**Background**

Press shops, foundries and car plants lift castings, dies and body parts that are too heavy for people and too varied for fixed loaders. We will sell them, through system integrators, a heavy six-axis handling robot on its own stand. It works three shifts beside roller conveyors and changes its own tools. The control cabinet is a separate product.

**Goals**

- Carry 400 kg besides the tool changer, with the load's centre up to 200 mm beyond the changer's face.
- Reach 2.55 m from the swing axis to the wrist centre.
- Axis speeds, from base to flange: 75, 60, 60, 100, 100 and 160°/s.
- Swing half a turn either way; fold at least 210° at the elbow.
- Return to a taught point within 0.3 mm either way at the flange.
- Bring six switched air lines to the tool changer, those of its own lock included, and its signals back.
- Hold load and tool if power or air fails. Release a tool only in its stand. Let a person free one axis at a time.

**Constraints**

- 600 a year.
- At most 3,500 kg with stand, for the usual plant lifting gear.
- Foot within a 1,350 mm circle on the floor; the arm's base 550 mm above it, to suit the conveyors.
- Tool flange to ISO 9409-1-160-11-M12. Customers' tools expect the changer (220 mm across, 56 mm thick) 265 mm beside the flange's axis.
- Supplies: 480 V motor feeds, 24 V, fieldbus, and air at 6 bar.
- IP67 for gears, motors and sockets; splash-proof elsewhere.
- Factory cost under 40,000 euros without the cabinet.
- We have a machine works with gear cutting, welding, sheet metal and assembly. Foundries, forges, platers, heat treaters, plastics moulders, electronics assemblers and textile workshops supply us.

# The design

**What 400 kg asks of each joint**

The flange stands 250 mm from the wrist centre. A 25 mm tool plate, the 56 mm changer and the 200 mm of the brief put the load 531 mm ahead of that centre and 265 mm aside, 594 mm in all. At full reach the load is 2.67 m from the shoulder: 3.92 kN × 2.67 m = 10.5 kN m. The arm's own weight about doubles that, to 21 kN m. This figure decides the layout.

**Reach and folding**

The shoulder stands 410 mm ahead of the swing axis. The lower arm is 1,075 mm long, and the wrist centre lies 1,056 mm ahead of the elbow and 165 mm above it. With the shoulder at its 85° limit the wrist centre reaches 2,550 mm.

A parallel link would let the elbow's motor sit low, but it locks when its crank comes into line, so it cannot give 210°. I put motor and reducer at the elbow and get 240°.

**Who carries the shoulder's 21 kN m**

A 33 N m motor through 350 to 1 at 85% gives 9.8 kN m, and at 60°/s it turns at 3,500 of its 3,600 rpm. The drive cannot do it alone. About 12 kN m comes from the arm's lean, and that part can be balanced. A counterweight 0.6 m behind the axis would need 12,000 / (9.81 × 0.6) = 2,000 kg, which breaks the mass limit. A gas cylinder is compact, but its pressure must be watched through three-shift duty. I choose steel springs.

Three nested springs in a rocking can pull on an ear 180 mm from the shoulder. The ear points at the can's trunnions when the arm is upright, so the springs help alike whichever way it leans. At a shear modulus of 78.5 GPa they pull with 45.5 kN upright and 77 kN at 85°, where the lever is 179 mm: 13.8 kN m. The outer wire then bears about 795 MPa with curvature, so the springs are shot-peened and preset.

The overhang of upper arm and load can lie ahead or behind, so no spring can carry it. I estimate that at most 9.5 kN m is left to the drive, and 9.76 if the springs are 2% off. The margin is thin, so the springs are matched in sets.

**Two cheeks for the lower arm**

With a cheek on one side only, the springs' 77 kN would act 217 mm from the middle of the reducer's bearings and tilt them with 17 kN m. A second cheek with a spherical roller bearing takes about 50 kN of that pull.

**Swinging a full half turn**

Axis 1 has no weight to hold, only inertia: 400 kg × 3.08² = 3,800 kg m² for the load, and about 6,600 with the arm. Motor, spur train and hollow reducer make 225.5 to 1 and give 19 kN m at the peak, so 75°/s is reached in about 0.45 s. The cables rise through a 111 mm bore.

A fixed stop would cost about 10° at each end, by its own width and the lug's. I use a pin that the lug tips over, so both half turns are reached. The peak puts 19 / 0.354 = 54 kN on it; the blade bends at an estimated 78 kN and is then replaced.

**Elbow and wrist**

The elbow needs about 9.2 kN m and has the shoulder's 9.8 kN m reducer and motor. Roll and bend each need about 2.5 kN m (3.92 kN × 0.594 m, plus the hand) and have 3.7 and 3.0. Turn needs 3.92 × 0.265 = 1.0 kN m, a little more with the changer, and has 1.5.

The forearm is a tube in two taper roller bearings about 400 mm apart. A second hollow reducer would turn it with less play. The cost aim decides for three spur stages of 123 to 1, cut in our own shop, case-hardened and then ground on their flanks. Unground, they would need 8 minutes of arc of play, and 250 mm from the axis that alone is the 0.3 mm either way that the brief allows. Ground, the last mesh has 0.1 mm of play at a radius of 118 mm, or 2.9 minutes, and the two before it add 1.0. That leaves 4 minutes, or 0.14 mm either way.

The motors of axes 5 and 6 could sit at the elbow and drive through nested shafts, but the shafts would fill the 80 mm way that the cables need. Placed in the wrist, the motors add 25 kg about 2 m out, or 0.5 kN m at the shoulder.

**Iron, plate and cloth at 600 a year**

The main links are sand-cast ductile iron. This volume pays for patterns and cores but not for permanent dies for castings this large. The same sections in aluminium would bend more than twice as far. Seats are machined after casting, so each has a face that a tool can reach. The gear covers are sand-cast A356. Our own gears are 16MnCr5; the shoulder's support shaft, the balancer's pin and the wrist's journal are 42CrMo4.

The stand is welded from S235 plate. The seats for the base are milled after welding, because welding pulls the top out of flat. Weight at full reach and the shoulder's peak together tip it with about 55 kN m. Twelve anchors on a 1,100 mm circle then take at most 4 × 55 / (12 × 1.1) = 17 kN each.

To hold the cost I use one motor size on axes 1 to 4, a second on 5 and 6, and one reducer for shoulder and elbow. Motors, reducers, bearings, seals, valves and changer are bought.

**Air and cables to a turning hand**

Six hoses from the base would all have to flex at axes 1 to 3. A valve box on the upper arm needs one hose and one fieldbus cable instead. From there a conduit hangs outside the forearm, where it can be changed without opening the arm. A cloth sleeve covers forearm and wrist.

The wrist's motor and signal cables run inside the forearm tube. They part from the arm's at two plugs under the elbow motor, so the wrist comes off with its own harness. The changer stays locked without air. A second valve in its unlock line opens only when a switch finds the tool's stand. Every motor has a spring brake. A brake opens by hand only while its own button and an enabling button are held.

**Putting it together**

The frame, its reducer and the base are joined first and set on the stand. The springs are closed in a press and held by a ram. The balancer is pinned to the lower arm, and both are lowered between the cheeks. The right trunnion drops through a slot, and a cup is pressed in over it. Support shaft, shoulder reducer and motors follow, then the upper arm and the wrist, each built on a bench. Oil is changed through plugs in place. Taking out the balancer needs the ram again.

**Check against the brief**

- 400 kg: to be tested. By estimate the shoulder's drive holds 9.5 of its 9.8 kN m, a margin of 3%, and almost none is left if the springs are 2% off. The elbow has 6%. Before release both sums must be redone for every pose, with weighed masses and the springs' 77 kN; a miss needs a stronger drive.
- Reach: met, 2,550 mm.
- Speeds: met by ratio; the motors need at most 3,500 of 3,600 rpm on axes 1 to 4, and 3,942 of 4,500 on 5 and 6.
- Travel: met, ±180° and 240°.
- Return within 0.3 mm: to be tested, above all where axis 4's load changes sides. There its teeth give 0.14 mm either way and the clearance of its shafts' bearings an estimated 0.06, which leaves 0.1 for all else. Axis 1 has no weight to close its play: at 2.8 m its spur gears give 0.12 mm and each arc minute in its reducer 0.41, so the reducer's maker must warrant under 0.4 minutes.
- Air and signals: met, with six lines at the changer, some of which work its lock. At the far ends of axes 4 to 6 the conduit bends on about 100 mm and the hoses on 19, tighter than the usual 127 and 24, which shortens their life. This stays open: wider loops must be laid, or the buyer asked whether less travel will do. With them fitted, axes 4 and 6 may turn 360° together.
- Holding, tool release and freeing an axis: provided for; to be tested. The shoulder's brake must hold 9,500 / 350 = 27 N m; no brake torque is specified yet.
- Three-shift life: to be tested, once the springs' fatigue (480 to 795 MPa) and the lives of reducers and bearings are worked out.
- Mass: met, 3,030 of 3,500 kg.
- Foot and height: met, 1,200 of 1,350 mm across and 550 mm high. The base's tail overhangs the foot, to 750 mm behind the axis.
- Flange and changer position: met, 11 M12 threads on 160 mm and 265 mm aside.
- Supplies: met, each has its socket or inlet at the base.
- IP67: to be tested. The base's tail and the valve box are only splash-proof.
- Cost: not costed; quotes and our own hours must be summed against the 40,000 euros. Shared motors and reducers, own spur gears and sand castings serve it; grinding axis 4's gears adds to it.

design.py (build123d, millimetres) builds the pieces and their assembly, and ends with product, the parts list, where each made piece names the folder of its shop programs. Its other words: bodies: what moves as one, the first standing still; joins: how the copies of a body hold; joints: a tree, each at 0 in the pose drawn; stops: copies that meet at the end of a range; loops: pins that close a linkage; couples: gears, screws, belts and cables; followers: pushed along until they touch; springs: their two ends; order: each copy with the way it comes from, and how far; show: about six seconds of the product at work; stands: false if it is held, hung or bolted down; mounted: what a wall, door or bench holds; pushed: stays until it is moved on; slings: cloth or cord fast to two bodies; carries: the load of its use; yearly: how many are made in a year; spec: the ratings, loads, sizes and flows of such a product; turn: leaves its place by turning; drives: what moves each axis; tools: tool points with their payload; harnesses: wires and cables with their ends, holds and runs, cut to length. Part 1 of 6:

FILE: design.py
"""Six-axis heavy handling robot, 400 kg at 2.55 m, on its pedestal, with valve box, sleeves and tool changer."""

import math
from typing import NamedTuple

from build123d import *


# ---------------------------------------------------------------- axes
PEDESTAL_HEIGHT = 550
SHOULDER_X, SHOULDER_Z = 410, 780
LOWER_ARM, ELBOW_RISE, FOREARM, HAND = 1075, 165, 1056, 250
POSE = {"swing": -12, "shoulder": -44, "elbow": 53, "roll": 0, "bend": 81, "turn": -14}
TRAVEL = {"swing": (-180, 180), "shoulder": (-60, 85), "elbow": (-180, 60), "roll": (-300, 300), "bend": (-100, 100), "turn": (-360, 360)}
WRIST_WIND = 360  # the most that axes 4 and 6 may turn together while the dress pack is fitted

# Each link has x forward, y to its left and z up when all axes stand at zero.
FLOOR = Location()
BASE = Pos(0, 0, PEDESTAL_HEIGHT)
FRAME = BASE * Rot(0, 0, POSE["swing"])
LOWER = FRAME * Pos(SHOULDER_X, 0, SHOULDER_Z) * Rot(0, POSE["shoulder"], 0)
UPPER = LOWER * Pos(0, 0, LOWER_ARM) * Rot(0, POSE["elbow"], 0)
ROLL = UPPER * Pos(FOREARM, 0, ELBOW_RISE) * Rot(POSE["roll"], 0, 0)
WRIST = ROLL * Rot(180, 0, 0)  # the wrist unit and its hand are bolted on with their gear case, their own left, on the robot's right
TILT = WRIST * Rot(0, -POSE["bend"], 0)
DISC = TILT * Rot(POSE["turn"] + 180, 0, 0)


def facing(x_dir, z_dir):
    """Planes that look one way, each through a given point."""
    return lambda x=0, y=0, z=0: Plane((x, y, z), x_dir, z_dir)


UP, DOWN = facing((1, 0, 0), (0, 0, 1)), facing((1, 0, 0), (0, 0, -1))
LEFT, RIGHT = facing((1, 0, 0), (0, 1, 0)), facing((1, 0, 0), (0, -1, 0))
FORE, AFT = facing((0, 1, 0), (1, 0, 0)), facing((0, 1, 0), (-1, 0, 0))


def polar(radius, angle, centre=(0, 0)):
    return centre[0] + radius * math.cos(math.radians(angle)), centre[1] + radius * math.sin(math.radians(angle))


def heading(start, end):
    return math.degrees(math.atan2(end[1] - start[1], end[0] - start[0]))


def swung(point, angle):
    return polar(math.hypot(*point), heading((0, 0), point) + angle)


def ring(diameter, count, first=0):
    return tuple(polar(diameter / 2, first + 360 * k / count) for k in range(count))


def corners(length, width, centre=(0, 0)):
    return tuple((centre[0] + i * length / 2, centre[1] + j * width / 2) for i, j in ((1, 1), (-1, 1), (-1, -1), (1, -1)))


def clocked(plane, angle):
    """The plane, turned about its own normal."""
    return Plane(plane.location * Rot(0, 0, angle))


# ---------------------------------------------------------------- standards
PLAY, WIDE_PLAY, WHEEL_PLAY, LEAD_IN, PRESS, SHRINK, SPOT_FACE = 0.05, 0.12, 0.02, 1, 0.04, 0.06, 2
DOWEL_OVER, DOWEL_TIGHT, DOWEL_SLIP = 0.012, 0.02, 0.03  # an m6 pin's mean oversize; its holes are reamed this much under and over
DIAMOND_UNDER, DIAMOND_LAND = 0.04, 1 / 8  # a diamond pin's head, and its two lands' share of the diameter: its hole may lie 0.28 off pitch
PITCH = {3: 0.5, 4: 0.7, 5: 0.8, 6: 1, 8: 1.25, 10: 1.5, 12: 1.75, 16: 2, 20: 2.5, 24: 3, 36: 3}
CLEARANCE = {3: 3.4, 4: 4.5, 5: 5.5, 6: 6.6, 8: 9, 10: 11, 12: 13.5, 16: 17.5, 24: 26}
HEAD = {3: (5.5, 2.5), 4: (7, 3), 5: (8.5, 4), 6: (10, 5), 8: (13, 6), 10: (16, 8), 12: (18, 10), 16: (24, 14), 24: (36, 19)}  # ISO 4762: across, key
BEARINGS = {  # name: type, bore, outside, width, grams, interference on the shaft and in the housing
    "Centre gear bearing": ("sealed ball bearing 61830 C3", 150, 190, 20, 1150, 0.02, -0.05),
    "Support bearing": ("sealed spherical roller bearing BS2-2216-2RS", 80, 140, 40, 2400, 0.02, 0.02),
    "Eye bearing": ("sealed spherical roller bearing BS2-2308-2RS C3", 40, 90, 38, 1200, 0.01, 0.03),
    "Front tube bearing": ("taper roller bearing 32934", 170, 230, 38, 4500, 0.04, 0.02),
    "Rear tube bearing": ("taper roller bearing 32928", 140, 190, 32, 2550, 0.01, 0.02),
    "Slow shaft bearing": ("cylindrical roller bearing NJ2207 C3", 35, 72, 23, 410, 0.02, 0.01),
    "Fast shaft bearing": ("cylindrical roller bearing NJ204 C3", 20, 47, 14, 110, 0.01, 0.01),
    "Input bearing": ("cylindrical roller bearing NUP204 C3", 20, 47, 14, 115, 0.01, 0.03),
    "Journal bearing": ("sealed ball bearing 61922 C3", 110, 150, 20, 880, 0.02, -0.05),
}
BONDED = ("centre", "journal")  # these two are pressed on their shafts at the bench, and slide into their housings with retaining compound
FLOAT = 0.2  # each end of a gear shaft has this much room in its bearing
SEALS = {"Tube seal": (200, 230, 15), "Hub seal": (100, 120, 12), "Rod seal": (63.5, 76.2, 8), "Centre seal": (120, 140, 7.5)}  # shaft, bore, width
SEAL_CONE = (3, 8)  # depth and length of the DIN 3760 lead-in on a shaft that enters its seal against the lip
SYNC_D, SYNC_DEPTH = 6, 8  # at zero a pair of these holes lines up across each of axes 4, 5 and 6, and takes a two-pin gauge


def shaft_seat(name):
    """The diameter that a bearing is pressed on: ISO 286 k5 to m6."""
    return BEARINGS[name][1] + BEARINGS[name][5]


def housing_seat(name):
    """Diameter and depth of the bore that a bearing is pressed into: ISO 286 K6 to N7."""
    _, _, outside, width, _, _, tight = BEARINGS[name]
    return outside - tight, width


class Motor(NamedTuple):
    """A servo motor: flange on z = 0, body above, shaft below."""
    side: float
    length: float
    corner: float
    flange: float
    spigot: float
    circle: float
    screw: int
    shaft: float
    stub: float
    sockets: float
    rotor: float
    wall: float


MAIN_MOTOR = Motor(side=176, length=245, corner=50, flange=16, spigot=130, circle=200, screw=12, shaft=35, stub=47, sockets=215, rotor=110, wall=160)  # 33 N m ask 15 kPa of its air gap
WRIST_MOTOR = Motor(side=130, length=190, corner=39, flange=12, spigot=110, circle=145, screw=8, shaft=30, stub=15, sockets=127, rotor=68, wall=114)
SPIGOT, SOCKET_PITCH, SOCKET_RISE = 5, 36, 8
# Each input gear's keyed shank is drawn into its motor's hollow shaft end by a thread in that shaft, and a screw holds it there.
# A puller bears on the slackened screw, so no force passes through the motor's bearings either way.
SHANK_D, SHANK_TIGHT, SHANK, SHANK_BORE, DRAW_THREAD = 20, 0.015, 36, 38, 30
INPUT_GEARS = {"swing": "Pinion", "shoulder": "Main input gear", "elbow": "Main input gear", "roll": "Roll pinion", "bend": "Pinion", "turn": "Turn input gear"}
DRAW_SEATS = {"Pinion": -22, "Main input gear": -16, "Roll pinion": -31, "Turn input gear": -22}  # where the screw's head bears, from the shaft's end


class Reducer(NamedTuple):
    """A cycloidal reducer: the carrier's output face on z = 0, the input side above."""
    length: float
    body: float
    carrier: float
    pilot: float
    flange: float
    flange_from: float
    flange_to: float
    case_screw: int
    case_holes: tuple
    screw: int
    tapped: tuple
    through: tuple
    dowels: tuple = ()
    ports: tuple = ()  # angle and z of the oil plugs in its case


SWING_GEAR = Reducer(150, 490, 430, 200, 550, 57, 82, 16, ring(520, 24), 16, ring(280, 18), (), ports=((172.5, 22),))
MAIN_GEAR = Reducer(125, 390, 330, 160, 460, 95, 125, 16, ring(426, 20, 9), 16, ring(260, 18), ring(260, 18, 10), dowels=ring(204, 1))
MAIN_RATIO = 350
BEND_GEAR = Reducer(72, 266, 220, 100, 314, 46, 64, 10, ring(292, 16, 11.25), 12, (), ring(156, 12))
TURN_GEAR = Reducer(75, 178, 152, 80, 220, 60, 75, 8, ring(198, 16, 11.25), 10, ring(120, 12, 15), (), ports=((90, 45), (270, 45)))


class Gear(NamedTuple):
    module: float
    teeth: int
    shift: float = 0
    thinned: float = 0.1

    @property
    def pitch_r(self):
        return self.module * self.teeth / 2

    @property
    def tip_r(self):
        return self.pitch_r + self.module * (1 + self.shift)


# Axes 1 and 5 share one input train; axis 4 has three spur stages
PINION, IDLER, INPUT_WHEEL = Gear(2, 20), Gear(2, 70), Gear(2, 110)
# Axis 4's flanks are ground after hardening, which takes off the 0.1 of run-out that quenching leaves, so its meshes need only 0.08, 0.08 and 0.1 of play.
# That is 4 minutes of arc at the forearm, 0.14 either way at the flange
# The last stage bears 1210 MPa on its flanks at the rated torque, and 560 MPa at its roots at the peak.
ROLL_PINION, FAST_WHEEL = Gear(1.5, 15, 0.5, 0.04), Gear(1.5, 79, -0.5, 0.04)
FAST_PINION, SLOW_WHEEL = Gear(2, 15, 0.3, 0.04), Gear(2, 89, -0.3, 0.04)
SLOW_PINION, TUBE_WHEEL = Gear(4, 15, 0.3, 0.05), Gear(4, 59, -0.3, 0.05)  # both wide pinions are ground with a crown of 0.03, to spare the teeth's ends
IDLER_AT = INPUT_WHEEL.pitch_r + IDLER.pitch_r
PINION_AT = IDLER_AT + IDLER.pitch_r + PINION.pitch_r
GEAR_WIDTH, IDLER_HUB, PINION_NECK, IDLER_PIN, IDLER_RACE, IDLER_BORE = 20, 7, 9, 20, 24.96, 32 - PRESS / 2
SWING_PIN, SWING_SHANK, SWING_PIN_TOP, PIN_WASHER_T = 22, 33, 439, 4  # the idler's pin of axis 1 goes through the deck and is screwed from above

# ---------------------------------------------------------------- pedestal and base
FOOT_D, FOOT_T, FOOT_HOLE = 1200, 25.4, 700
TOP_D, TOP_T, TOP_HOLE, TOP_SEAT = 1040, 38.1, 400, 2  # the feet's seats are milled after welding
SHELL_D, SHELL_T, SHELL_GAP = 900, 12.7, 0.2
SHELL_HEIGHT = PEDESTAL_HEIGHT + TOP_SEAT - FOOT_T - TOP_T
RIBS, RIB_T = 6, 15.88
RIB = [(0, 0), (100, 0), (62, SHELL_HEIGHT), (0, SHELL_HEIGHT)]

BASE_PLAN = [(440, 175, 90), (250, 365, 90), (-250, 365, 90), (-440, 175, 90), (-440, -175, 90), (-250, -365, 90), (250, -365, 90), (440, -175, 90)]
SLAB, SOLE, BOLT_PAD, NECK_TOP, NECK_CEILING = 85, 5, 88, 205, 168
BOLT_CIRCLE, FOOT_ANGLES, BOLT_SPREAD, SUNK_SEAT = 800, (45, 135, 225, 315), 7.5, 60
TAIL_HALF, TAIL_WALL, TAIL_TOP, TAIL_FLOOR = 330, 24, 200, 22
TAIL = [(-330, SOLE), (-330, SLAB - 2), (-372, SLAB - 2), (-436, TAIL_TOP, 12), (-752, TAIL_TOP, 6), (-695, SOLE)]
PANEL_X, PANEL_WIDTH, PANEL_HEIGHT, PANEL_Z = -670, 608, 174, 111
SHEET, THIN, THICK = 3.04, 1.9, 4.76
LID_X, LID_LENGTH, LID_WIDTH = -596, 296, 652
# The frame's lug tips the stop pin from one wall of its pocket to the other, so that axis 1 stops 2 degrees past half a turn either way.
STOP_T, STOP_Y, STOP_POCKET, STOP_PIVOT, STOP_LEAN, STOP_LUG_T = 31.75, 354, 34, 48, 15, 36
STOP_BLOCK_TOP, STOP_WALL, STOP_SCREW_LENGTH, STOP_SLIDE = 122, 18, 70, 4
# Its shoulder and its heel then bear on two upright faces, which take the whole couple; its screw lies in a slot, and only keeps it in.
# The drive's peak, 54 kN at the lug, presses them with 240 and 186 kN, 250 MPa; the blade bends over at 78 kN, and is then replaced.
STOP_HEEL, STOP_SHOULDER = [(46, -22), (46, 0)], [(69, 42), (69, 75)]  # x and z from the pivot
STOP_WAIST, STOP_BLADE = (40, 15, 20), [(28, 252, 30), (46, 288, 5), (46, 306, 5)]
# One seal in the deck shuts the whole top of the gear case. It runs on the hard-chromed guide tube at the axis's own speed, 0.08 m/s,
# under a raised collar and the edge guard's brim; a gutter round the collar drains to the rear.
CENTRE_SEAL_AT, COLLAR_BORE, COLLAR_TOP, GUTTER_FLOOR = 427, 126, 441, 436
CENTRE_RELIEF = (DOWN(z=CENTRE_SEAL_AT - 2), 176, 2)  # mouth, diameter and depth, over the centre bearing's inner ring
GUIDE_TUBE_D, GUIDE_TUBE_FOOT, GUIDE_TUBE_TOP = SEALS["Centre seal"][0], NECK_CEILING - 8, COLLAR_TOP + 2
MARK_AT = (-215, 215, 126)

# ---------------------------------------------------------------- frame and balancer
RING_D, RING_POCKETS = 596, 24
RING_FOOT = NECK_TOP + SWING_GEAR.flange_to
DECK, CEILING, DECK_TOP, SHELF_TOP, SHELF_Y = 400, 405, 445, 455, 372
CHEEK_R, CHEEK_IN, CHEEK_OUT = 282, 82, 205
RIGHT_OUT, RIGHT_IN, RIGHT_NOSE = -345, -276, -228
FOOT_FACE, SUPPORT_D, SUPPORT_HEAD, SUPPORT_LENGTH, SUPPORT_BORE, SUPPORT_LAND = 70, 90, 116, 169, 121, 38
DISC_SEAT = FOOT_FACE + MAIN_GEAR.length
DISC_RIM, MOTOR_STAND = 20, 40
SHOULDER_MOTOR, ELBOW_MOTOR = (-50, 0), (-14, -48)  # x and z from the axis: each input gear drives its reducer's centre gear
BAY, BAY_SIZE, BAY_FLOOR, BAY_WINDOW, WINDOW_SIZE = (205, 514), (180, 80), 102, 270, (46, 66, 16)  # the measurement board's bay
EYE_BOLTS = [LEFT(98, SHELF_Y, 428), LEFT(-150, SHELF_Y, 428), RIGHT(95, RIGHT_OUT - 8, 432), RIGHT(-185, RIGHT_OUT - 8, 432)]

TRUNNION_X, BALANCER_Y, TRUNNION_Z, EAR = -430, -85, 670, 180
# With the lower arm upright its ear points at the trunnions, so the balancer bears alike whichever way the arm leans
EAR_DIP = heading((TRUNNION_X, TRUNNION_Z), (SHOULDER_X, SHOULDER_Z))
EAR_X, EAR_Z = polar(EAR, 180 + EAR_DIP)
TRUNNION_D, TRUNNION_ROOT, TRUNNION, TRUNNION_PLAY = 70, 186, 42, 0.15  # pressing a bush in takes 0.04 of the play
BRACKET_REACH, BRACKET_T, BRACKET_FOOT, BRACKET_HALF, BRACKET_SPOT = 60, 72, 45, 108, 28
# The right ear is cast on the cheek. The trunnion drops through a slot in its inner side, and a cup with the bush is pressed in over it
CHEEK_EAR_IN, CUP_D, CUP_HEAD, CUP_LAND, TRUNNION_SLOT = -284, 98, 122, 29, TRUNNION_D + 6
CAN_D, CAN_WALL, CAN_REAR, CAN_SEAT, CAN_FRONT = 350, 13, -125, 480, 505
CAN_PLATE_T, GUIDE_D, ROD_BORE = 15.88, 100, 63.58
ROD_D, ROD_LENGTH, EYE_NECK, EYE_COLLAR, EYE_D, EYE_WIDTH, PISTON_T = 63.5, 630, 125, 48, 144, BEARINGS["Eye bearing"][3], 30
# The springs are hot-coiled from 51CrV4, shot-peened and preset; they are load-tested, and matched in sets to within 2% of their joint force.
SPRINGS = {  # wire, outside, active coils, free length, hand
    "Outer spring": (35, 312, 7.75, 845, "right"), "Middle spring": (26, 226, 11.25, 855, "left"), "Inner spring": (19, 158, 14.25, 760, "right"),
}
SPRING_RIBS = [[(r - 3, 0), (r + 3, 0), (r + 1.5, 10), (r - 1.5, 10)] for r in (117, 83)]  # rings on the piston and in the can centre the springs and keep them 8 apart


def ear_at(angle):
    """The balancer's pin, seen from its trunnions."""
    return polar(EAR, 180 + EAR_DIP - angle, (SHOULDER_X - TRUNNION_X, SHOULDER_Z - TRUNNION_Z))


EYE_AT = math.hypot(*ear_at(POSE["shoulder"]))
CAN = FRAME * Pos(TRUNNION_X, BALANCER_Y, TRUNNION_Z) * Rot(0, -heading((0, 0), ear_at(POSE["shoulder"])), 0)
ROD_END = EYE_AT - EYE_NECK - ROD_LENGTH
SPRING_LENGTH = CAN_SEAT - ROD_END

# ---------------------------------------------------------------- lower arm
ARM_ROWS = [  # z; back, crease and front x; outer, shoulder and inner y
    (-70, -138, 62, 186, -207, -118, 62),
    (20, -118, 108, 216, -210, -124, 62),
    (120, -95, 142, 250, -220, -140, 62),
    (260, -65, 158, 264, -256, -172, 58),
    (400, -80, 143, 254, -326, -222, 2),
    (550, -135, 126, 238, -378, -274, -112),
    (710, -188, 113, 234, -406, -306, -196),
    (870, -228, 105, 238, -415, -322, -262),
    (1030, -238, 104, 228, -415, -330, -274),
    (1180, -200, 100, 194, -415, -330, -274),
]
ARM_CREASES, ARM_CORNER = (5, 10), 30  # radii of the two edges of the slanted face, and of the other corners
FORK_ARCH, ARCH_R = 30, 40
ARM_WALL, HUB_R = 19, 215
FORK_RIGHT, SUPPORT_FACE, FORK_GAP, EAR_GAP, EAR_BORE = -215, -222, (-172, 32), 62, 50
SPACER_LENGTH, SPACER_PLAY = 55, 0.1  # a sleeve is pressed through each ear up to the eye's bearing, and the pin slides in both
HEAD_FACE, HEAD_PLATE = -265, 38
GUARD_T, GUARD_WIDTH, GUARD_ARC, GUARD_NOTCH, GUARD_LAP, GUARD_SCREWS = 4, 168, 105, (92, 62), 12, (8, 40, 72)
GUARD = clocked(RIGHT(y=60), -100)
STOP_PADS = [clocked(LEFT(*polar(318, 90 - a)[:1], FOOT_FACE, polar(318, 90 - a)[1]), a) for a in (4, 38)]  # for extra stops
# A lug with a damper on each side runs in the rebate of the left cheek, and meets its ends past the range of axis 2.
DAMPER_SIZE, DAMPER_SCREWS, OVERRUN = (76, 40, 52), [(-18, 0), (18, 0)], 2
SHOULDER_LUG, SHOULDER_LUG_T, SHOULDER_LUG_TOP, REBATE_Y = Rot(0, 12, 0) * Pos(0, 103, 241), 60, 21, 130
SHOULDER_DAMPERS = [Plane(SHOULDER_LUG * clocked(plane, 90).location) for plane in (AFT(-SHOULDER_LUG_T / 2), FORE(SHOULDER_LUG_T / 2))]
# Under the elbow an iron wedge backs two more dampers; a lug of the drum meets each squarely past the range of axis 3.
ELBOW_LUGS, ELBOW_LUG_T, ELBOW_STOP_R, ELBOW_STOP_Y = (23, 97), 44, 294, -162  # angles from the upper arm's z toward its x
ELBOW_DAMPERS = [Plane(Pos(0, 0, LOWER_ARM) * Rot(0, lug + end + side * OVERRUN, 0) * clocked(look(side * (ELBOW_LUG_T / 2 + DAMPER_SIZE[2]), ELBOW_STOP_Y, ELBOW_STOP_R), 90).location)
                 for lug, end, side, look in zip(ELBOW_LUGS, TRAVEL["elbow"], (-1, 1), (FORE, AFT))]
DAMPERS = SHOULDER_DAMPERS + ELBOW_DAMPERS

# ---------------------------------------------------------------- upper arm
DRUM_D, DRUM_RIM, DRUM_BACK = 496, -172, -112
DRUM_SEAT = HEAD_FACE + MAIN_GEAR.length
NOSE_X, NOSE_D, WAIST_D, FRONT_BEARING, REAR_BEARING = 262, 260, 216, 208, -158
CAGE_ROOM = 214
BARREL_WEB = [(-120, 110), (205, 110), (150, 180), (85, 220), (-120, 220)]  # x and z: iron joins the barrel to the drum's back all along
# With both cones seated, the gap that the tube wheel's collar will leave is measured, and a shim of 2 is peeled to that gap plus the preload.
# The wheel's screws then push the rear cone on by that much, about 18 kN, before the wheel seats on the tube's end.
SHIM_GAP, SHIM_PRELOAD = 1, 0.05
SHIM_AT = REAR_BEARING - BEARINGS["Rear tube bearing"][3] - SHIM_GAP
ROLL_FLANGE, GEAR_FLOOR, GEAR_SEAM, COVER_FLOOR, COVER_BACK = -110, -164, -252, -330, -362  # the seam lies behind the drum
ROLL_MOTOR = (220, 55)  # y and z from axis 4
SLOW_SHAFT = polar(TUBE_WHEEL.pitch_r + SLOW_PINION.pitch_r, 9)


def meshing(first, first_reach, second, second_reach):
    """Where a shaft stands that lies at given distances from two others."""
    span = math.dist(first, second)
    return polar(first_reach, heading(first, second) - math.degrees(math.acos((first_reach**2 + span**2 - second_reach**2) / (2 * first_reach * span))), first)


FAST_SHAFT = meshing(SLOW_SHAFT, SLOW_WHEEL.pitch_r + FAST_PINION.pitch_r, ROLL_MOTOR, FAST_WHEEL.pitch_r + ROLL_PINION.pitch_r)
GEAR_SHAFTS = {"Slow shaft bearing": SLOW_SHAFT, "Fast shaft bearing": FAST_SHAFT}
KIDNEY = [(2, 0, 140), (135, -215, -112), (205, 22, 130), (88, 192, -68)]
GEAR_WALL = 14
COVER_BOSSES = [*(polar(139, a, KIDNEY[0]) for a in (80, 130, 232, 285)), *(polar(129, a, KIDNEY[2]) for a in (-85, -30, 30, 95))]
COVER_LUGS = [polar(139, 105, KIDNEY[0]), polar(129, -5, KIDNEY[2])]
TOP_PAD, BOX_FEET = 304, (-60, 125)
BOX_AT, BOX_SIZE, BOX_LID = (32, 88, 388), (396, 262, 176), 22
TUBE_REAR, TUBE_FRONT, TUBE_D, TUBE_FLANGE_D, TUBE_FLANGE, TUBE_PILOT = -196, 600, 180, 250, 25, 170
TUBE_WHEEL_FACE, TUBE_WHEEL_SUNK, TUBE_CIRCLE, HUB_END = 80, 11, 119, -348
TUBE_WHEEL_BACK = TUBE_REAR - TUBE_WHEEL_FACE

# ---------------------------------------------------------------- wrist and tool
WRIST_REAR, THROAT = TUBE_FRONT - FOREARM, -165
TILT_HALF, FORK_HALF, WRIST_RIGHT = 110, 114, -146
WRIST_LEFT = TILT_HALF + BEND_GEAR.length
EIGHT = [(0, 0, 184), (-183, 173, -62), (-PINION_AT, 0, 130), (-183, -173, -62)]
EIGHT_BOSSES = [*(polar(177, a) for a in (-120, -72, -24, 24, 72, 120)), *(polar(123, a, EIGHT[2]) for a in (90, 150, 210, 270))]
# The leads of axis 6 are clamped to the journal's end, and swing flat under the side cover in a bow of radius 60; they do not twist.
SIDE = [(-30, 0, 138), (-PINION_AT, 0, 116)]
SIDE_BOSSES = [polar(circle[2] - 7, middle + a, circle) for circle, middle in zip(SIDE, (0, 180)) for a in (-90, 0, 90)]
JOURNAL_END, JOURNAL_CIRCLE, SADDLE_SPREAD, SADDLE_FOOT = 41, 99, 37, 4
SADDLE_EYES = [(17.5, 10), (7.5, 7)]  # height and bore, for power and signal
COVER_RIM, COVER_ROOM, COVER_HEIGHT = 10, 34, 42
PLATE_D, PLATE_T, MOTOR_POCKET = 212, 18, 138
DISC_D, DISC_T = 200, 30
TILT_FRONT = HAND - DISC_T - TURN_GEAR.length - PLATE_T
TOOL_HOLES, TOOL_PILOT = ring(160, 12, 90), 100  # ISO 9409-1-160-11-M12; the first hole takes the dowel
TOOL_REACH, TOOL_T, CHANGER_D, CHANGER_T = 265, 25, 220, 56


# ---------------------------------------------------------------- sketches and features
def belt(circles, grow=0):
    """The taut line round circles (u, v, r), anticlockwise; a negative r is a hollow. Gives each circle's entry, middle, exit and radius."""
    circles = [(u, v, r + grow) for u, v, r in circles]
    leaves = [heading(a, b) - math.degrees(math.acos((a[2] - b[2]) / math.dist(a[:2], b[:2]))) for a, b in zip(circles, circles[1:] + circles[:1])]
    arcs = []
    for k, (u, v, r) in enumerate(circles):
        wrap = (leaves[k] - leaves[k - 1]) % 360 - 360 * (r < 0)
        arcs.append((*(polar(r, leaves[k - 1] + wrap * part, (u, v)) for part in (0, 0.5, 1)), r))
    return arcs


def rounded(points):
    """The circles of a polygon whose corners are (u, v) or (u, v, radius)."""
    points = list(points)
    if sum(a[0] * b[1] - b[0] * a[1] for a, b in zip(points, points[1:] + points[:1])) < 0:
        points.reverse()
    circles = []
    for before, here, after in zip(points[-1:] + points, points, points[1:] + points[:1]):
        turn = (heading(here, after) - heading(before, here) + 180) % 360 - 180
        r = math.copysign(here[2], turn) if len(here) > 2 else 0
        circles.append((*polar(r / math.cos(math.radians(turn / 2)), heading(before, here) + turn / 2 + 90, here), r))
    return circles


def oblong(length, width, radius, centre=(0, 0)):
    return [(u, v, radius) for u, v in corners(length - 2 * radius, width - 2 * radius, centre)]


def outline(plane, circles, grow=0):
    """A face bounded by one circle, or by the taut line round several."""
    if len(circles) == 1:
        u, v, r = circles[0]
        return plane * Face(Wire.make_circle(r + grow, UP(u, v)))
    arcs, edges = belt(circles, grow), []
    for (entry, middle, leave, r), following in zip(arcs, arcs[1:] + arcs[:1]):
        edges += [Edge.make_three_point_arc(entry, middle, leave)] if r else []
        edges.append(Edge.make_line(leave, following[0]))
    return plane * Face(Wire(edges))


def disc(plane, diameter, centre=(0, 0)):
    return outline(plane, [(*centre, diameter / 2)])


def section(points, plane=Plane.XY):
    """A half section of corners (r, z) or (r, z, radius), and the plane's normal about which it is revolved."""
    return outline(Plane(plane.origin, plane.x_dir, -plane.y_dir), rounded(points)), Axis(plane.origin, plane.z_dir)


def chamfered(points):
    """A turned section in which a corner (r, z, c) is broken by c."""
    out = []
    for before, here, after in zip(points[-1:] + points, points, points[1:] + points[:1]):
        out += [polar(here[2], heading(here, other), here) for other in (before, after)] if len(here) > 2 else [here]
    return [(round(r, 4), round(z, 4)) for r, z in out]


def sleeve_section(bore, outside, start, end):
    return [(bore / 2, start), (outside / 2, start), (outside / 2, end), (bore / 2, end)]


def seat(plane, diameter, depth, stock=0, above=8):
    """The section of a bored seat below a face, with its lead-in; with stock, the hole as it is cast."""
    r = diameter / 2
    wall = [(r - stock, stock - depth), (r - stock, above)] if stock else [(r, -depth), (r, -LEAD_IN), (r + LEAD_IN, 0), (r + LEAD_IN, above)]
    return section([(0, stock - depth), *wall, (0, above)], plane)


def pad(plane, circles, height, edge=0, draft=0, foot=0):
    """A cast pad that rises from a plane, with draft, and with rounded edges at its top and its foot."""
    with BuildPart() as part:
        extrude(outline(plane, circles), height, taper=draft)
        for end, radius in ((-1, edge), (0, foot)):
            if radius:
                fillet(part.faces().sort_by(Axis(plane.origin, plane.z_dir))[end].edges(), radius)
    return part.part


def boss(plane, diameter, height, edge=3, centre=(0, 0)):
    return pad(plane, [(*centre, diameter / 2)], height, edge)


def row_at(rows, x):
    """The row of sizes at x, on a smooth curve through the given rows."""
    k = max(i for i in range(len(rows) - 1) if i == 0 or rows[i][0] <= x)
    slopes = [[(v - u) / (b[0] - a[0]) for u, v in zip(a, b)] for a, b in ((rows[max(i - 1, 0)], rows[min(i + 1, len(rows) - 1)]) for i in (k, k + 1))]
    step = rows[k + 1][0] - rows[k][0]
    t = (x - rows[k][0]) / step
    return [(1 + 2 * t) * (1 - t) ** 2 * a + t * (1 - t) ** 2 * step * p + t * t * (3 - 2 * t) * b + t * t * (t - 1) * step * q for a, b, p, q in zip(rows[k], rows[k + 1], *slopes)]


def teeth(gear, z):
    """The face of a 20 degree involute gear, with a tooth on +x."""
    pressure = math.radians(20)
    base, root = gear.pitch_r * math.cos(pressure), gear.tip_r - 2.25 * gear.module
    at_base = (gear.module * (math.pi / 2 + 2 * gear.shift * math.tan(pressure)) - gear.thinned) / (2 * gear.pitch_r) + math.tan(pressure) - pressure
    start, edges = max(base, root), []

    def flank(r, tooth, side):
        roll = math.acos(min(base / r, 1))
        return (*polar(r, 360 * tooth / gear.teeth + side * math.degrees(at_base - math.tan(roll) + roll)), z)

    radii = [start + share * (gear.tip_r - start) for share in (0, 0.1, 0.3, 0.6, 1)]
    for k in range(gear.teeth):
        edges += [Edge.make_line(flank(root, k, -1), flank(start, k, -1))] if root < start else []
        edges.append(Edge.make_spline([Vector(flank(r, k, -1)) for r in radii]))
        edges.append(Edge.make_line(flank(gear.tip_r, k, -1), flank(gear.tip_r, k, 1)))
        edges.append(Edge.make_spline([Vector(flank(r, k, 1)) for r in radii[::-1]]))
        edges += [Edge.make_line(flank(start, k, 1), flank(root, k, 1))] if root < start else []
        edges.append(Edge.make_line(flank(root, k, 1), flank(root, k + 1, -1)))
    return Face(Wire(edges))


def in_mesh(gear, centre, driver, driver_centre, driver_angle):
    """The angle at which a gear's teeth stand in the gaps of its driver."""
    line = heading(driver_centre, centre)
    return line + 180 + (180 + (line - driver_angle) * driver.teeth) / gear.teeth


class Bore(NamedTuple):
    """A hole: its mouth, the way in, its kind (through, tapped, tapped through, reamed, blind or sunk), and its countersink's diameter."""
    at: Vector
    way: Vector
    d: float
    depth: float
    kind: str = "through"
    pitch: float = 0
    sink: float = 0

    @property
    def drill(self):
        if self.kind == "reamed":
            return round(self.d - (0.5 if self.d > 13 else 0.2), 1)
        return round(self.d - self.pitch + 0.001, 1) if self.pitch else self.d

    @property
    def drilled(self):
        return self.depth + {"tapped": 2 * self.pitch, "reamed": 2}.get(self.kind, 0)


def holes(plane, spots, d, depth, kind="through", pitch=0, sink=0):
    return [Bore(plane.from_local_coords(spot), -plane.z_dir, d, depth, kind, pitch or (PITCH[d] if "tapped" in kind else 0), sink) for spot in spots]


def hole(plane, d, depth, kind="through", pitch=0, sink=0):
    return holes(plane, [(0, 0)], d, depth, kind, pitch, sink)


def seen_from(plane, bores):
    """Holes of a link, in the coordinates of the piece that stands on that plane."""
    return [b._replace(at=plane.to_local_coords(b.at), way=plane.to_local_coords(plane.origin + b.way)) for b in bores]


def drill(bores):
    """Cuts holes in the part that is being built; tapped and reamed ones end in the drill's point."""
    tools = []
    for b in bores:
        r, core = b.d / 2, b.drill / 2
        end = [(core, b.depth), (core, b.drilled), (0, b.drilled + 0.6 * core)] if b.drilled > b.depth else [(0, b.depth)]
        mouth = [(b.sink / 2, 0), (r, b.sink / 2 - r)] if b.sink else [(r, 0)]
        face, axis = section([(0, 0), *mouth, (r, b.depth), *end], Plane(b.at, z_dir=b.way))
        tools.append(Solid.revolve(face, 360, axis))
    add(tools, mode=Mode.SUBTRACT)


class Screws(NamedTuple):
    """A set of socket screws. The plane is the face that they draw shut, and looks toward their heads."""
    body: str
    link: Location
    plane: Plane
    spots: tuple
    d: int
    length: int
    grip: float

    def clear(self, thickness=0, sunk=0):
        thickness = thickness or self.grip
        bores = holes(self.plane.offset(thickness + sunk), self.spots, CLEARANCE[self.d], thickness + sunk)
        return bores + (holes(self.plane.offset(thickness + sunk), self.spots, HEAD[self.d][0] + 2, sunk, "sunk") if sunk else [])

    def tapped(self, through=0):
        return holes(self.plane, self.spots, self.d, through or math.ceil(self.length - self.grip + 1.5 * PITCH[self.d]), "tapped through" if through else "tapped")

    def backing(self, thickness, d):
        """Holes in the sheet behind which their nuts stand."""
        return holes(self.plane, self.spots, d, thickness)

    def nuts(self, thickness):
        return [Plane(self.link * self.plane.location * DOWN(*spot, -thickness).location) for spot in self.spots]

    def places(self):
        return [self.link * self.plane.location * Pos(*spot, self.grip) for spot in self.spots]


class Dowels(NamedTuple):
    """The pins of a joint. They are pressed into the piece below the plane, and the piece above it slips on.
    A round pin locates it, or a pilot on the plane's origin; the last pin is a diamond pin, which only clocks it."""
    piece: str
    body: str
    link: Location
    plane: Plane
    spots: tuple
    d: int
    length: int
    proud: int

    def tight(self, kind="reamed"):
        return holes(self.plane, self.spots, self.d - DOWEL_TIGHT, self.length - self.proud, kind)

    def slip(self):
        return [b._replace(way=-b.way, d=self.d + DOWEL_SLIP, depth=self.proud + 1, sink=self.d + 2 * LEAD_IN) for b in self.tight()]

    def pins(self):
        """Each pin's piece and plane; its x lies along the line from what locates the joint."""
        angle = heading([(0, 0), *self.spots][-2], self.spots[-1])
        return [(f"{kind} {self.d}x{self.length}", Plane(self.plane.location * Pos(*spot, self.proud - self.length) * Rot(0, 0, angle)))
                for kind, spot in zip(("Diamond pin", "Dowel"), self.spots[::-1])]


# ---------------------------------------------------------------- where the units stand, in their links
SWING_SEAT, SHOULDER_SEAT = UP(0, 0, NECK_TOP), LEFT(SHOULDER_X, FOOT_FACE, SHOULDER_Z)
FOOT_SEAT, HEAD_SEAT, ELBOW_SEAT = LEFT(0, FOOT_FACE, 0), LEFT(0, HEAD_FACE, LOWER_ARM), LEFT(0, HEAD_FACE, 0)
BEND_SEAT, TURN_SEAT = LEFT(0, TILT_HALF, 0), AFT(HAND - DISC_T)
SHOULDER_DISC = SHOULDER_SEAT.offset(MAIN_GEAR.length)
MOTOR_PLATE, MOTOR_ADAPTER = LEFT(-PINION_AT, WRIST_LEFT - PLATE_T, 0), FORE(TILT_FRONT)
# The hose holder's ring stands level with the tool plate and looks along it, so that it passes over the wrist housing at full bend.
HOSE_SLEEVE_AT, HOSE_SLEEVE_END = ROLL * Pos(0, 292, 0) * Rot(0, 0, -4), (362, -190)
# The conduit ends in a ball clamp that stands on the side cover; its ball is set to rise toward the tool.
BALL_AT, BALL_SLOPE, BALL_D, BALL_WIDTH = (-230, 30), 20, 110, 40
# Inside the hose sleeve the same holder has a grip for the hoses, and beside it an eye in which they glide
HOSE_GRIP, HOSE_EYE, EYE_BORE, HOSE_LIP = Plane(Pos(-45, 48, 116) * Rot(0, 0, -12) * FORE().location), FORE(-45, -8, 116), 42, 22
WRIST_BALL = Plane(WRIST.inverse() * HOSE_SLEEVE_AT * FORE(BALL_AT[0], 0, BALL_AT[1]).location)
WRIST_POST = RIGHT(WRIST_BALL.origin.X - 14, WRIST_RIGHT - COVER_HEIGHT, WRIST_BALL.origin.Z)
HOSE_POST, HOSE_RISE, HOSE_CUFF, HOSE_BELL = AFT(HAND, 0, TOOL_REACH + 90), 24, 32, 90
HOSE_END = Plane(DISC.inverse() * HOSE_SLEEVE_AT * FORE(HOSE_SLEEVE_END[0], 0, HOSE_SLEEVE_END[1]).location)
HOSE_RING = Plane(HOSE_POST.location.inverse() * HOSE_END.offset(HOSE_CUFF).location)
TURNING_DISC, TOOL_PLATE, CHANGER = FORE(HAND - DISC_T), FORE(HAND), FORE(HAND + TOOL_T, 0, TOOL_REACH)
AXIS_4, REAR_COVER = FORE(0, 0, ELBOW_RISE), FORE(GEAR_SEAM, 0, ELBOW_RISE)
GEAR_COVER, SIDE_COVER = LEFT(0, WRIST_LEFT, 0), RIGHT(0, WRIST_RIGHT, 0)
JOURNAL = RIGHT(y=-TILT_HALF)
SADDLE_X, SADDLE_HALF = polar(JOURNAL_CIRCLE / 2, 180 - SADDLE_SPREAD)
SADDLE = RIGHT(SADDLE_X, -TILT_HALF - JOURNAL_END)
TAIL_LID, PANEL, BAY_COVER = UP(LID_X, 0, TAIL_TOP), AFT(PANEL_X, 0, PANEL_Z), LEFT(BAY[0], CHEEK_OUT, BAY[1])
STOP_PLATE, STOP_SCREW = clocked(RIGHT(0, STOP_Y - 1, STOP_PIVOT), STOP_LEAN), LEFT(0, STOP_Y + STOP_WALL, STOP_PIVOT)
STOP_FLANK = [*((*swung(spot, -STOP_LEAN), 2) for spot in STOP_HEEL), STOP_WAIST, *((*swung(spot, STOP_LEAN), 6) for spot in STOP_SHOULDER), *STOP_BLADE]
STOP_PIN = rounded([*STOP_FLANK, *((-u, *rest) for u, *rest in STOP_FLANK[::-1])])
MARK = clocked(UP(*MARK_AT), heading((0, 0), MARK_AT))
RING_MARK = Plane(MARK.location * FORE(z=RING_FOOT + 14 - MARK_AT[2]).location)  # at zero its tip stands over the base's mark
EYE_PIN, SUPPORT_SHAFT = RIGHT(EAR_X, FORK_RIGHT, EAR_Z), RIGHT(SHOULDER_X, RIGHT_OUT - 6, SHOULDER_Z)
BRACKET, CUP = LEFT(TRUNNION_X, BALANCER_Y + TRUNNION_ROOT + 1, TRUNNION_Z), RIGHT(TRUNNION_X, BALANCER_Y - TRUNNION_ROOT - 1, TRUNNION_Z)
CUP_MOUTH, CUP_LENGTH = RIGHT(TRUNNION_X, RIGHT_OUT, TRUNNION_Z), CUP.origin.Y - RIGHT_OUT
VALVE_BOX, BOX_WALL = UP(*BOX_AT), BOX_AT[1] + BOX_SIZE[1] / 2
UNLOCK_VALVE = UP(*VALVE_BOX.from_local_coords((60, 92, THIN)))
BOX_TOP, LID_GAP = DOWN(*BOX_AT[:2], BOX_AT[2] + BOX_SIZE[2] + 2 * THIN), 0.5
BOX_BRACKETS = [clocked(UP(BOX_FEET[0], 30, TOP_PAD), 180), UP(BOX_FEET[1], 30, TOP_PAD)]
BRACKET_FOOT_HOLES, BRACKET_TOP_HOLES = [(0, -30), (0, 30)], [(68, -50), (68, 50)]
BRACKET_HEEL, BRACKET_WEB = -16, 32
# The wrist's two harnesses part from the arm's at plugs in a bracket under the elbow motor.
PARTING_BRACKET, PARTING_RISE = LEFT(83, -80, -195), 100
PARTING_PLUGS = [Plane(PARTING_BRACKET.location * clocked(FORE(BRACKET_WEB, v, PARTING_RISE / 2), 90).location) for v in (-18, 18)]  # power, signal
PLUG_FLANGE, PLUG_NOSE, PLUG_BACK, HOOD_FLANGE, HOOD_LENGTH = 8, 21, 42, 4, 72
STANDOFF, BOARD_T = 10, 1.6
MEASURING_BOARD, MEASURING_SIZE = LEFT(BAY[0] - 24, BAY_FLOOR + STANDOFF, BAY[1]), (120, 72)
CELL_HOLDER, CELL_PEGS, CELL_PEG = (-55, -17.5), [(2.75, 6), (49.23, -6)], 2.64  # Keystone 2460 holder for an AA cell: its plus pin, its pegs from there
BRAKE_BOARD, BRAKE_SIZE = AFT(PANEL_X + STANDOFF + BOARD_T, -190, PANEL_Z), (130, 70)
BUTTONS, BUTTON_HOLE, SWITCH_TOP = [*((18 * k - 45, 16) for k in range(6)), (-45, -20)], 13, 5.5  # one for each brake, and one that must be held with it
BUTTON_GUARD_T = 12.7
BUTTON_FACE = BRAKE_BOARD.offset(BOARD_T + STANDOFF + THICK)
UNION_THREAD, UNION_HOLE, CLINCH_HOLE = 16, 16.5, 5.4
POWER_SOCKET, SIGNAL_SOCKET, PROCESS_SOCKET, AIR_INLET = (AFT(PANEL_X - THICK, y, PANEL_Z - 20) for y in (-40, 60, 130, 200))
EARTH_STUD, STUD_COLLAR = UP(-570, -110, TAIL_FLOOR), 8
BOX_SOCKET, BOX_INLET = (AFT(BOX_AT[0] - BOX_SIZE[0] / 2, y, 490) for y in (170, 120))
CHANGER_SOCKET = AFT(BOX_SOCKET.origin.X, 190, 532)
CONDUIT_D, CONDUIT_Z, CONDUIT_STAND, BUNDLE_D = 64, 508, 46, 26
CONDUIT_CLAMPS = [clocked(LEFT(x, BOX_WALL, CONDUIT_Z - drop), dip) for x, drop, dip in ((48, 0, 0), (204, 18, 15))]
BOX_PORTS = [LEFT(x, BOX_WALL, lowest + 28 * k) for x, lowest in ((-125, 466), (-75, 480)) for k in range(3)]
MOTORS = {  # axis: size, body, link, flange; the sockets lie on the flange's +x side
    "swing": (MAIN_MOTOR, "frame", FRAME, UP(0, PINION_AT, SHELF_TOP)),
    "shoulder": (MAIN_MOTOR, "frame", FRAME, clocked(LEFT(SHOULDER_X + SHOULDER_MOTOR[0], DISC_SEAT + MOTOR_STAND, SHOULDER_Z), 90)),
    "elbow": (MAIN_MOTOR, "upper arm", UPPER, LEFT(ELBOW_MOTOR[0], DRUM_SEAT + MOTOR_STAND, ELBOW_MOTOR[1])),
    "roll": (MAIN_MOTOR, "upper arm", UPPER, clocked(FORE(ROLL_FLANGE, ROLL_MOTOR[0], ELBOW_RISE + ROLL_MOTOR[1]), -90)),
    "bend": (WRIST_MOTOR, "forearm", WRIST, clocked(RIGHT(-PINION_AT, WRIST_LEFT - PLATE_T, 0), 180)),
    "turn": (WRIST_MOTOR, "hand", TILT, clocked(AFT(TILT_FRONT), 180)),
}
CLAMP_STAND, CLAMP_PITCH, CLAMP_STUD = 40, 36, 12
CLAMPS = {  # twin cable clamps on studs: kind, body, link, seat; the cables run along the seat's x
    "tail": ("Trunk clamp", "base", BASE, clocked(UP(-440, 0, TAIL_FLOOR), 180)),
    "neck": ("Trunk clamp", "base", BASE, DOWN(-230, 0, 100)),
    "deck": ("Deck clamp", "frame", FRAME, clocked(UP(165, -15, DECK_TOP), 165)),
    "chin": ("Arm clamp", "frame", FRAME, clocked(UP(290, -100, DECK_TOP), 155)),
    "axle": ("Arm clamp", "frame", FRAME, clocked(LEFT(*SUPPORT_SHAFT.offset(-SUPPORT_LENGTH).origin), -90)),
    "shank": ("Arm clamp", "lower arm", LOWER, clocked(RIGHT(40, -52, 400), -90)),
    "hood": ("Loop clamp", "lower arm", LOWER, clocked(RIGHT(-110, -310, 870), -90)),
    "crown": ("Loop clamp", "upper arm", UPPER, UP(225, -85, TOP_PAD)),
    "nose": ("Arm clamp", "upper arm", UPPER, clocked(LEFT(FRONT_BEARING - 10, 131, ELBOW_RISE), 90)),  # its stud stands in the thick wall behind the bearing's seat
    "drum": ("Drum clamp", "upper arm", UPPER, clocked(LEFT(0, -70, -195), 180)),
    "bracket": ("Hose clamp", "upper arm", UPPER, clocked(Plane(PARTING_BRACKET.location * Pos(58, 0, PARTING_RISE)), 180)),
    "wrist": ("Wrist clamp", "forearm", WRIST, clocked(RIGHT(-434, 68, 0), 180)),
}
GROMMET_T = 20
GROMMETS = {  # they shut the board's bay round the cables: middle, size, and the power and the signal bundle's way
    "Window grommet": (LEFT(BAY_WINDOW, BAY_FLOOR - GROMMET_T / 2, BAY[1]), WINDOW_SIZE, [(7, 14, 16), (-8, -15, 15)]),
    "Bay grommet": (LEFT(BAY[0] + BAY_SIZE[0] / 2 - 30, CHEEK_OUT - GROMMET_T / 2, BAY[1]), (60, BAY_SIZE[1], 8), [(10, 16, 16), (0, -9, 11)]),
}

OIL_PLUGS = {  # piece: body, link, the piece's plane, the faces that are spot-faced for them; DIN 908 M20 x 1.5
    "Frame": ("frame", FRAME, UP(), [UP(-190, 40, DECK_TOP)]),
    "Shoulder disc": ("frame", FRAME, SHOULDER_DISC, [UP(95, -90, 28), UP(0, 130, 28)]),
    "Arm housing": ("upper arm", UPPER, UP(), [LEFT(-135, -92, -85), LEFT(130, -92, -90)]),
    "Rear cover": ("upper arm", UPPER, REAR_COVER, [DOWN(75, 75, COVER_BACK - GEAR_SEAM), DOWN(60, -88, COVER_BACK - GEAR_SEAM)]),
    "Gear cover": ("forearm", WRIST, GEAR_COVER, [UP(-25, 138, COVER_HEIGHT), UP(-25, -138, COVER_HEIGHT)]),
}


def flipped(spots):
    return [(u, -v) for u, v in spots]


def board_holes(size):
    return corners(size[0] - 10, size[1] - 10)


SCREWS = {
    "hold-down": Screws("base", BASE, UP(), [polar(BOLT_CIRCLE / 2, a + side * BOLT_SPREAD) for a in FOOT_ANGLES for side in (-1, 1)], 24, 130, BOLT_PAD + 4),
    "sunk hold-down": Screws("base", BASE, UP(), [polar(BOLT_CIRCLE / 2, a) for a in FOOT_ANGLES], 24, 100, SUNK_SEAT + 4),
    "swing carrier": Screws("base", BASE, DOWN(0, 0, NECK_TOP), SWING_GEAR.tapped, 16, 60, NECK_TOP - NECK_CEILING),
    "guide tube": Screws("base", BASE, DOWN(0, 0, NECK_CEILING), ring(156, 4, 45), 6, 16, 6.35),
    "tail lid": Screws("base", BASE, TAIL_LID, [(u, v) for u in (-125, 0, 120) for v in (-316, 316)], 6, 16, SHEET),
    "panel": Screws("base", BASE, PANEL, corners(574, 120), 6, 16, THICK),
    "mark": Screws("base", BASE, MARK, [(30, -13), (30, 13)], 6, 16, THICK),
    "power socket": Screws("base", BASE, POWER_SOCKET, corners(130, 32), 4, 8, 4),
    "signal socket": Screws("base", BASE, SIGNAL_SOCKET, corners(28, 28), 4, 8, 4),
    "process socket": Screws("base", BASE, PROCESS_SOCKET, corners(28, 28), 4, 8, 4),
    "brake board": Screws("base", BASE, FORE(*BRAKE_BOARD.offset(BOARD_T).origin), board_holes(BRAKE_SIZE), 3, 6, BOARD_T),
    "button guard": Screws("base", BASE, BUTTON_FACE, [(-18, -12), (48, -12)], 6, 20, BUTTON_GUARD_T),
    "swing pin": Screws("frame", FRAME, UP(0, IDLER_AT, CEILING + SWING_SHANK), [(0, 0)], 10, 20, SWING_PIN_TOP + PIN_WASHER_T - CEILING - SWING_SHANK),
    "swing case": Screws("frame", FRAME, DOWN(0, 0, RING_FOOT), SWING_GEAR.case_holes, 16, 50, 25),
    "shoulder case": Screws("frame", FRAME, SHOULDER_SEAT.offset(MAIN_GEAR.flange_from), MAIN_GEAR.case_holes, 16, 80, 30 + DISC_RIM),
    "bay cover": Screws("frame", FRAME, BAY_COVER, [(-99, 0), (-40, 48), (70, -48), (70, 48), (204, 28)], 6, 16, SHEET),
    "ring mark": Screws("frame", FRAME, RING_MARK, [(-11, 0), (11, 0)], 6, 16, THICK),
    "measuring board": Screws("frame", FRAME, MEASURING_BOARD, board_holes(MEASURING_SIZE), 3, 6, BOARD_T),
    "bracket": Screws("frame", FRAME, AFT(TRUNNION_X + BRACKET_REACH, BRACKET.origin.Y + BRACKET_T / 2, TRUNNION_Z), [(0, -88), (0, 88)], 16, 70, BRACKET_FOOT),
    "can plate": Screws("can", CAN, AFT(CAN_REAR), ring(364, 8, 22.5), 12, 35, CAN_PLATE_T),
    "can cap": Screws("can", CAN, AFT(CAN_REAR - CAN_PLATE_T), ring(182, 4, 45), 8, 20, 8),
    "rod guide": Screws("can", CAN, FORE(CAN_FRONT), ring(132, 6), 10, 30, 16),
    "piston": Screws("rod", CAN, AFT(ROD_END), ring(38, 4), 12, 40, PISTON_T - 13),
    "shoulder carrier": Screws("lower arm", LOWER, FOOT_SEAT, MAIN_GEAR.through, 16, 130, MAIN_GEAR.length - 20),
    "elbow carrier": Screws("lower arm", LOWER, RIGHT(*HEAD_SEAT.origin), flipped(MAIN_GEAR.tapped), 16, 60, HEAD_PLATE),
    "eye pin": Screws("lower arm", LOWER, EYE_PIN, ring(74, 2, 45), 8, 20, 8),  # their heads pass the support's boss as the arm is lowered in
    **{f"damper {k}": Screws("lower arm", LOWER, p, DAMPER_SCREWS, 10, 25, 8) for k, p in enumerate(DAMPERS, 1)},
    **{f"guard {k}": Screws("lower arm", LOWER, Plane(GUARD.location * Rot(0, 0, a) * FORE(HUB_R, 0, GUARD_LAP).location), [(0, 0)], 6, 16, GUARD_T) for k, a in enumerate(GUARD_SCREWS, 1)},
    "elbow case": Screws("upper arm", UPPER, RIGHT(0, DRUM_SEAT, 0), MAIN_GEAR.case_holes, 16, 50, 30),
    "rear cover": Screws("upper arm", UPPER, AFT(*REAR_COVER.origin), flipped(COVER_BOSSES), 8, 100, 86),
    **{f"box foot {k}": Screws("upper arm", UPPER, p, BRACKET_FOOT_HOLES, 8, 20, THICK) for k, p in enumerate(BOX_BRACKETS, 1)},
    **{f"box floor {k}": Screws("upper arm", UPPER, p.offset(BOX_AT[2] - TOP_PAD), BRACKET_TOP_HOLES, 6, 16, THIN) for k, p in enumerate(BOX_BRACKETS, 1)},
    "valves": Screws("upper arm", UPPER, VALVE_BOX.offset(THIN), corners(170, 70), 4, 10, 5),
    "unlock valve": Screws("upper arm", UPPER, UNLOCK_VALVE, [(10, -17), (10, 17)], 4, 10, 5),
    "box socket": Screws("upper arm", UPPER, BOX_SOCKET, corners(28, 28), 4, 8, 4),
    "lid front": Screws("upper arm", UPPER, FORE(BOX_AT[0] + BOX_SIZE[0] / 2, BOX_AT[1], BOX_TOP.origin.Z - 14), [(-80, 0), (80, 0)], 4, 8, THIN + LID_GAP),
    "lid rear": Screws("upper arm", UPPER, AFT(BOX_AT[0] - BOX_SIZE[0] / 2, BOX_AT[1], BOX_TOP.origin.Z - 14), [(-80, 0), (80, 0)], 4, 8, THIN + LID_GAP),
    **{f"conduit clamp {k}": Screws("upper arm", UPPER, Plane(p.origin, p.x_dir, -p.z_dir), [(0, -20), (0, 20)], 6, 10, THIN) for k, p in enumerate(CONDUIT_CLAMPS, 1)},
    **{f"parting plug {k}": Screws("upper arm", UPPER, p, [(-18, 0), (18, 0)], 4, 16, THICK + HOOD_FLANGE) for k, p in enumerate(PARTING_PLUGS, 1)},
    "parting bracket": Screws("upper arm", UPPER, PARTING_BRACKET, [(0, -14), (0, 14)], 8, 20, THICK),
    "tube wheel": Screws("forearm", UPPER, AFT(TUBE_REAR, 0, ELBOW_RISE), [polar(TUBE_CIRCLE / 2, 18.5 + 19 * k) for k in range(18)], 10, 90, TUBE_WHEEL_FACE - TUBE_WHEEL_SUNK),
    "wrist": Screws("forearm", UPPER, AFT(TUBE_FRONT, 0, ELBOW_RISE), ring(220, 24), 12, 45, TUBE_FLANGE),
    "bend case": Screws("forearm", WRIST, BEND_SEAT.offset(BEND_GEAR.flange_from), BEND_GEAR.case_holes, 10, 35, 18),
    "motor plate": Screws("forearm", WRIST, MOTOR_PLATE, [polar(90, a) for a in (75, 105, 255, 285)], 8, 30, PLATE_T),
    "gear cover": Screws("forearm", WRIST, GEAR_COVER, EIGHT_BOSSES, 6, 20, COVER_RIM),
    "side cover": Screws("forearm", WRIST, SIDE_COVER, SIDE_BOSSES, 6, 20, COVER_RIM),
    "bend carrier": Screws("hand", TILT, BEND_SEAT, BEND_GEAR.through, 12, 70, BEND_GEAR.length - 20),
    "turn case": Screws("hand", TILT, MOTOR_ADAPTER, TURN_GEAR.case_holes, 8, 45, PLATE_T + 15),
    "hand clamp": Screws("hand", TILT, SADDLE, [(0, -SADDLE_HALF), (0, SADDLE_HALF)], 5, 12, SADDLE_FOOT),
    "turning disc": Screws("disc", DISC, TURNING_DISC, TURN_GEAR.tapped, 10, 30, DISC_T - 13),
    "tool plate": Screws("disc", DISC, TOOL_PLATE, TOOL_HOLES[1::2], 12, 45, TOOL_T),
    "wrist holder": Screws("forearm", WRIST, WRIST_POST, corners(56, 56), 6, 16, 8),
    "hose holder": Screws("disc", DISC, HOSE_POST, [(0, 22), (0, 42)], 8, 30, 10),
    "changer": Screws("disc", DISC, CHANGER, ring(160, 6), 10, 60, CHANGER_T - 14),
    **{f"{axis} motor": Screws(body, link, flange, ring(m.circle, 4, 45), m.screw, 35 if m is MAIN_MOTOR else 20, m.flange) for axis, (m, body, link, flange) in MOTORS.items()},
    **{f"{axis} gear": Screws(f"{axis} rotor", link * flange.location, DOWN(z=SHANK_BORE - m.stub), [(0, 0)], 8, 80, SHANK_BORE - DRAW_SEATS[INPUT_GEARS[axis]]) for axis, (m, _, link, flange) in MOTORS.items()},
}
DOWELS = {
    "base": Dowels("Top plate", "base", BASE, UP(), ring(760, 2, FOOT_ANGLES[0] + BOLT_SPREAD / 2), 16, 40, 20),
    "shoulder carrier": Dowels("Lower arm", "lower arm", LOWER, FOOT_SEAT, MAIN_GEAR.dowels, 16, 40, 20),
    "elbow carrier": Dowels("Lower arm", "lower arm", LOWER, HEAD_SEAT, MAIN_GEAR.dowels, 16, 40, 20),
    "rear cover": Dowels("Arm housing", "upper arm", UPPER, SCREWS["rear cover"].plane, flipped(COVER_LUGS), 12, 40, 20),
    "tube wheel": Dowels("Forearm tube", "forearm", UPPER, SCREWS["tube wheel"].plane, ring(TUBE_CIRCLE, 1), 12, 40, 20),
    "wrist": Dowels("Wrist housing", "forearm", UPPER, SCREWS["wrist"].plane, ring(220, 1, 7.5), 8, 20, 8),
    "gear cover": Dowels("Wrist housing", "forearm", WRIST, GEAR_COVER, [polar(174, 0), polar(120, 180, EIGHT[2])], 6, 16, 6),
    "tool": Dowels("Turning disc", "disc", DISC, TOOL_PLATE, TOOL_HOLES[:1], 12, 30, 14),
}


def clamp_holes(*names, through=0):
    return [b for name in names for b in hole(CLAMPS[name][3], 8, through or CLAMP_STUD + 2, "tapped through" if through else "tapped")]


def plug_holes(piece, wall):
    """Each has a spot face for its seal, as DIN 3852 asks."""
    return [b for plane in OIL_PLUGS[piece][3] for b in hole(plane, 30, SPOT_FACE, "sunk") + hole(plane.offset(-SPOT_FACE), 20, wall - SPOT_FACE, "tapped through", 1.5)]


def radial(plane, radius, angle, z=0):
    """The plane that looks outward from a cylinder round a plane's normal."""
    return Plane(plane.location * Rot(0, 0, angle) * FORE(radius, 0, z).location)


def sync_hole(plane):
    return hole(plane, SYNC_D, SYNC_DEPTH, "reamed")
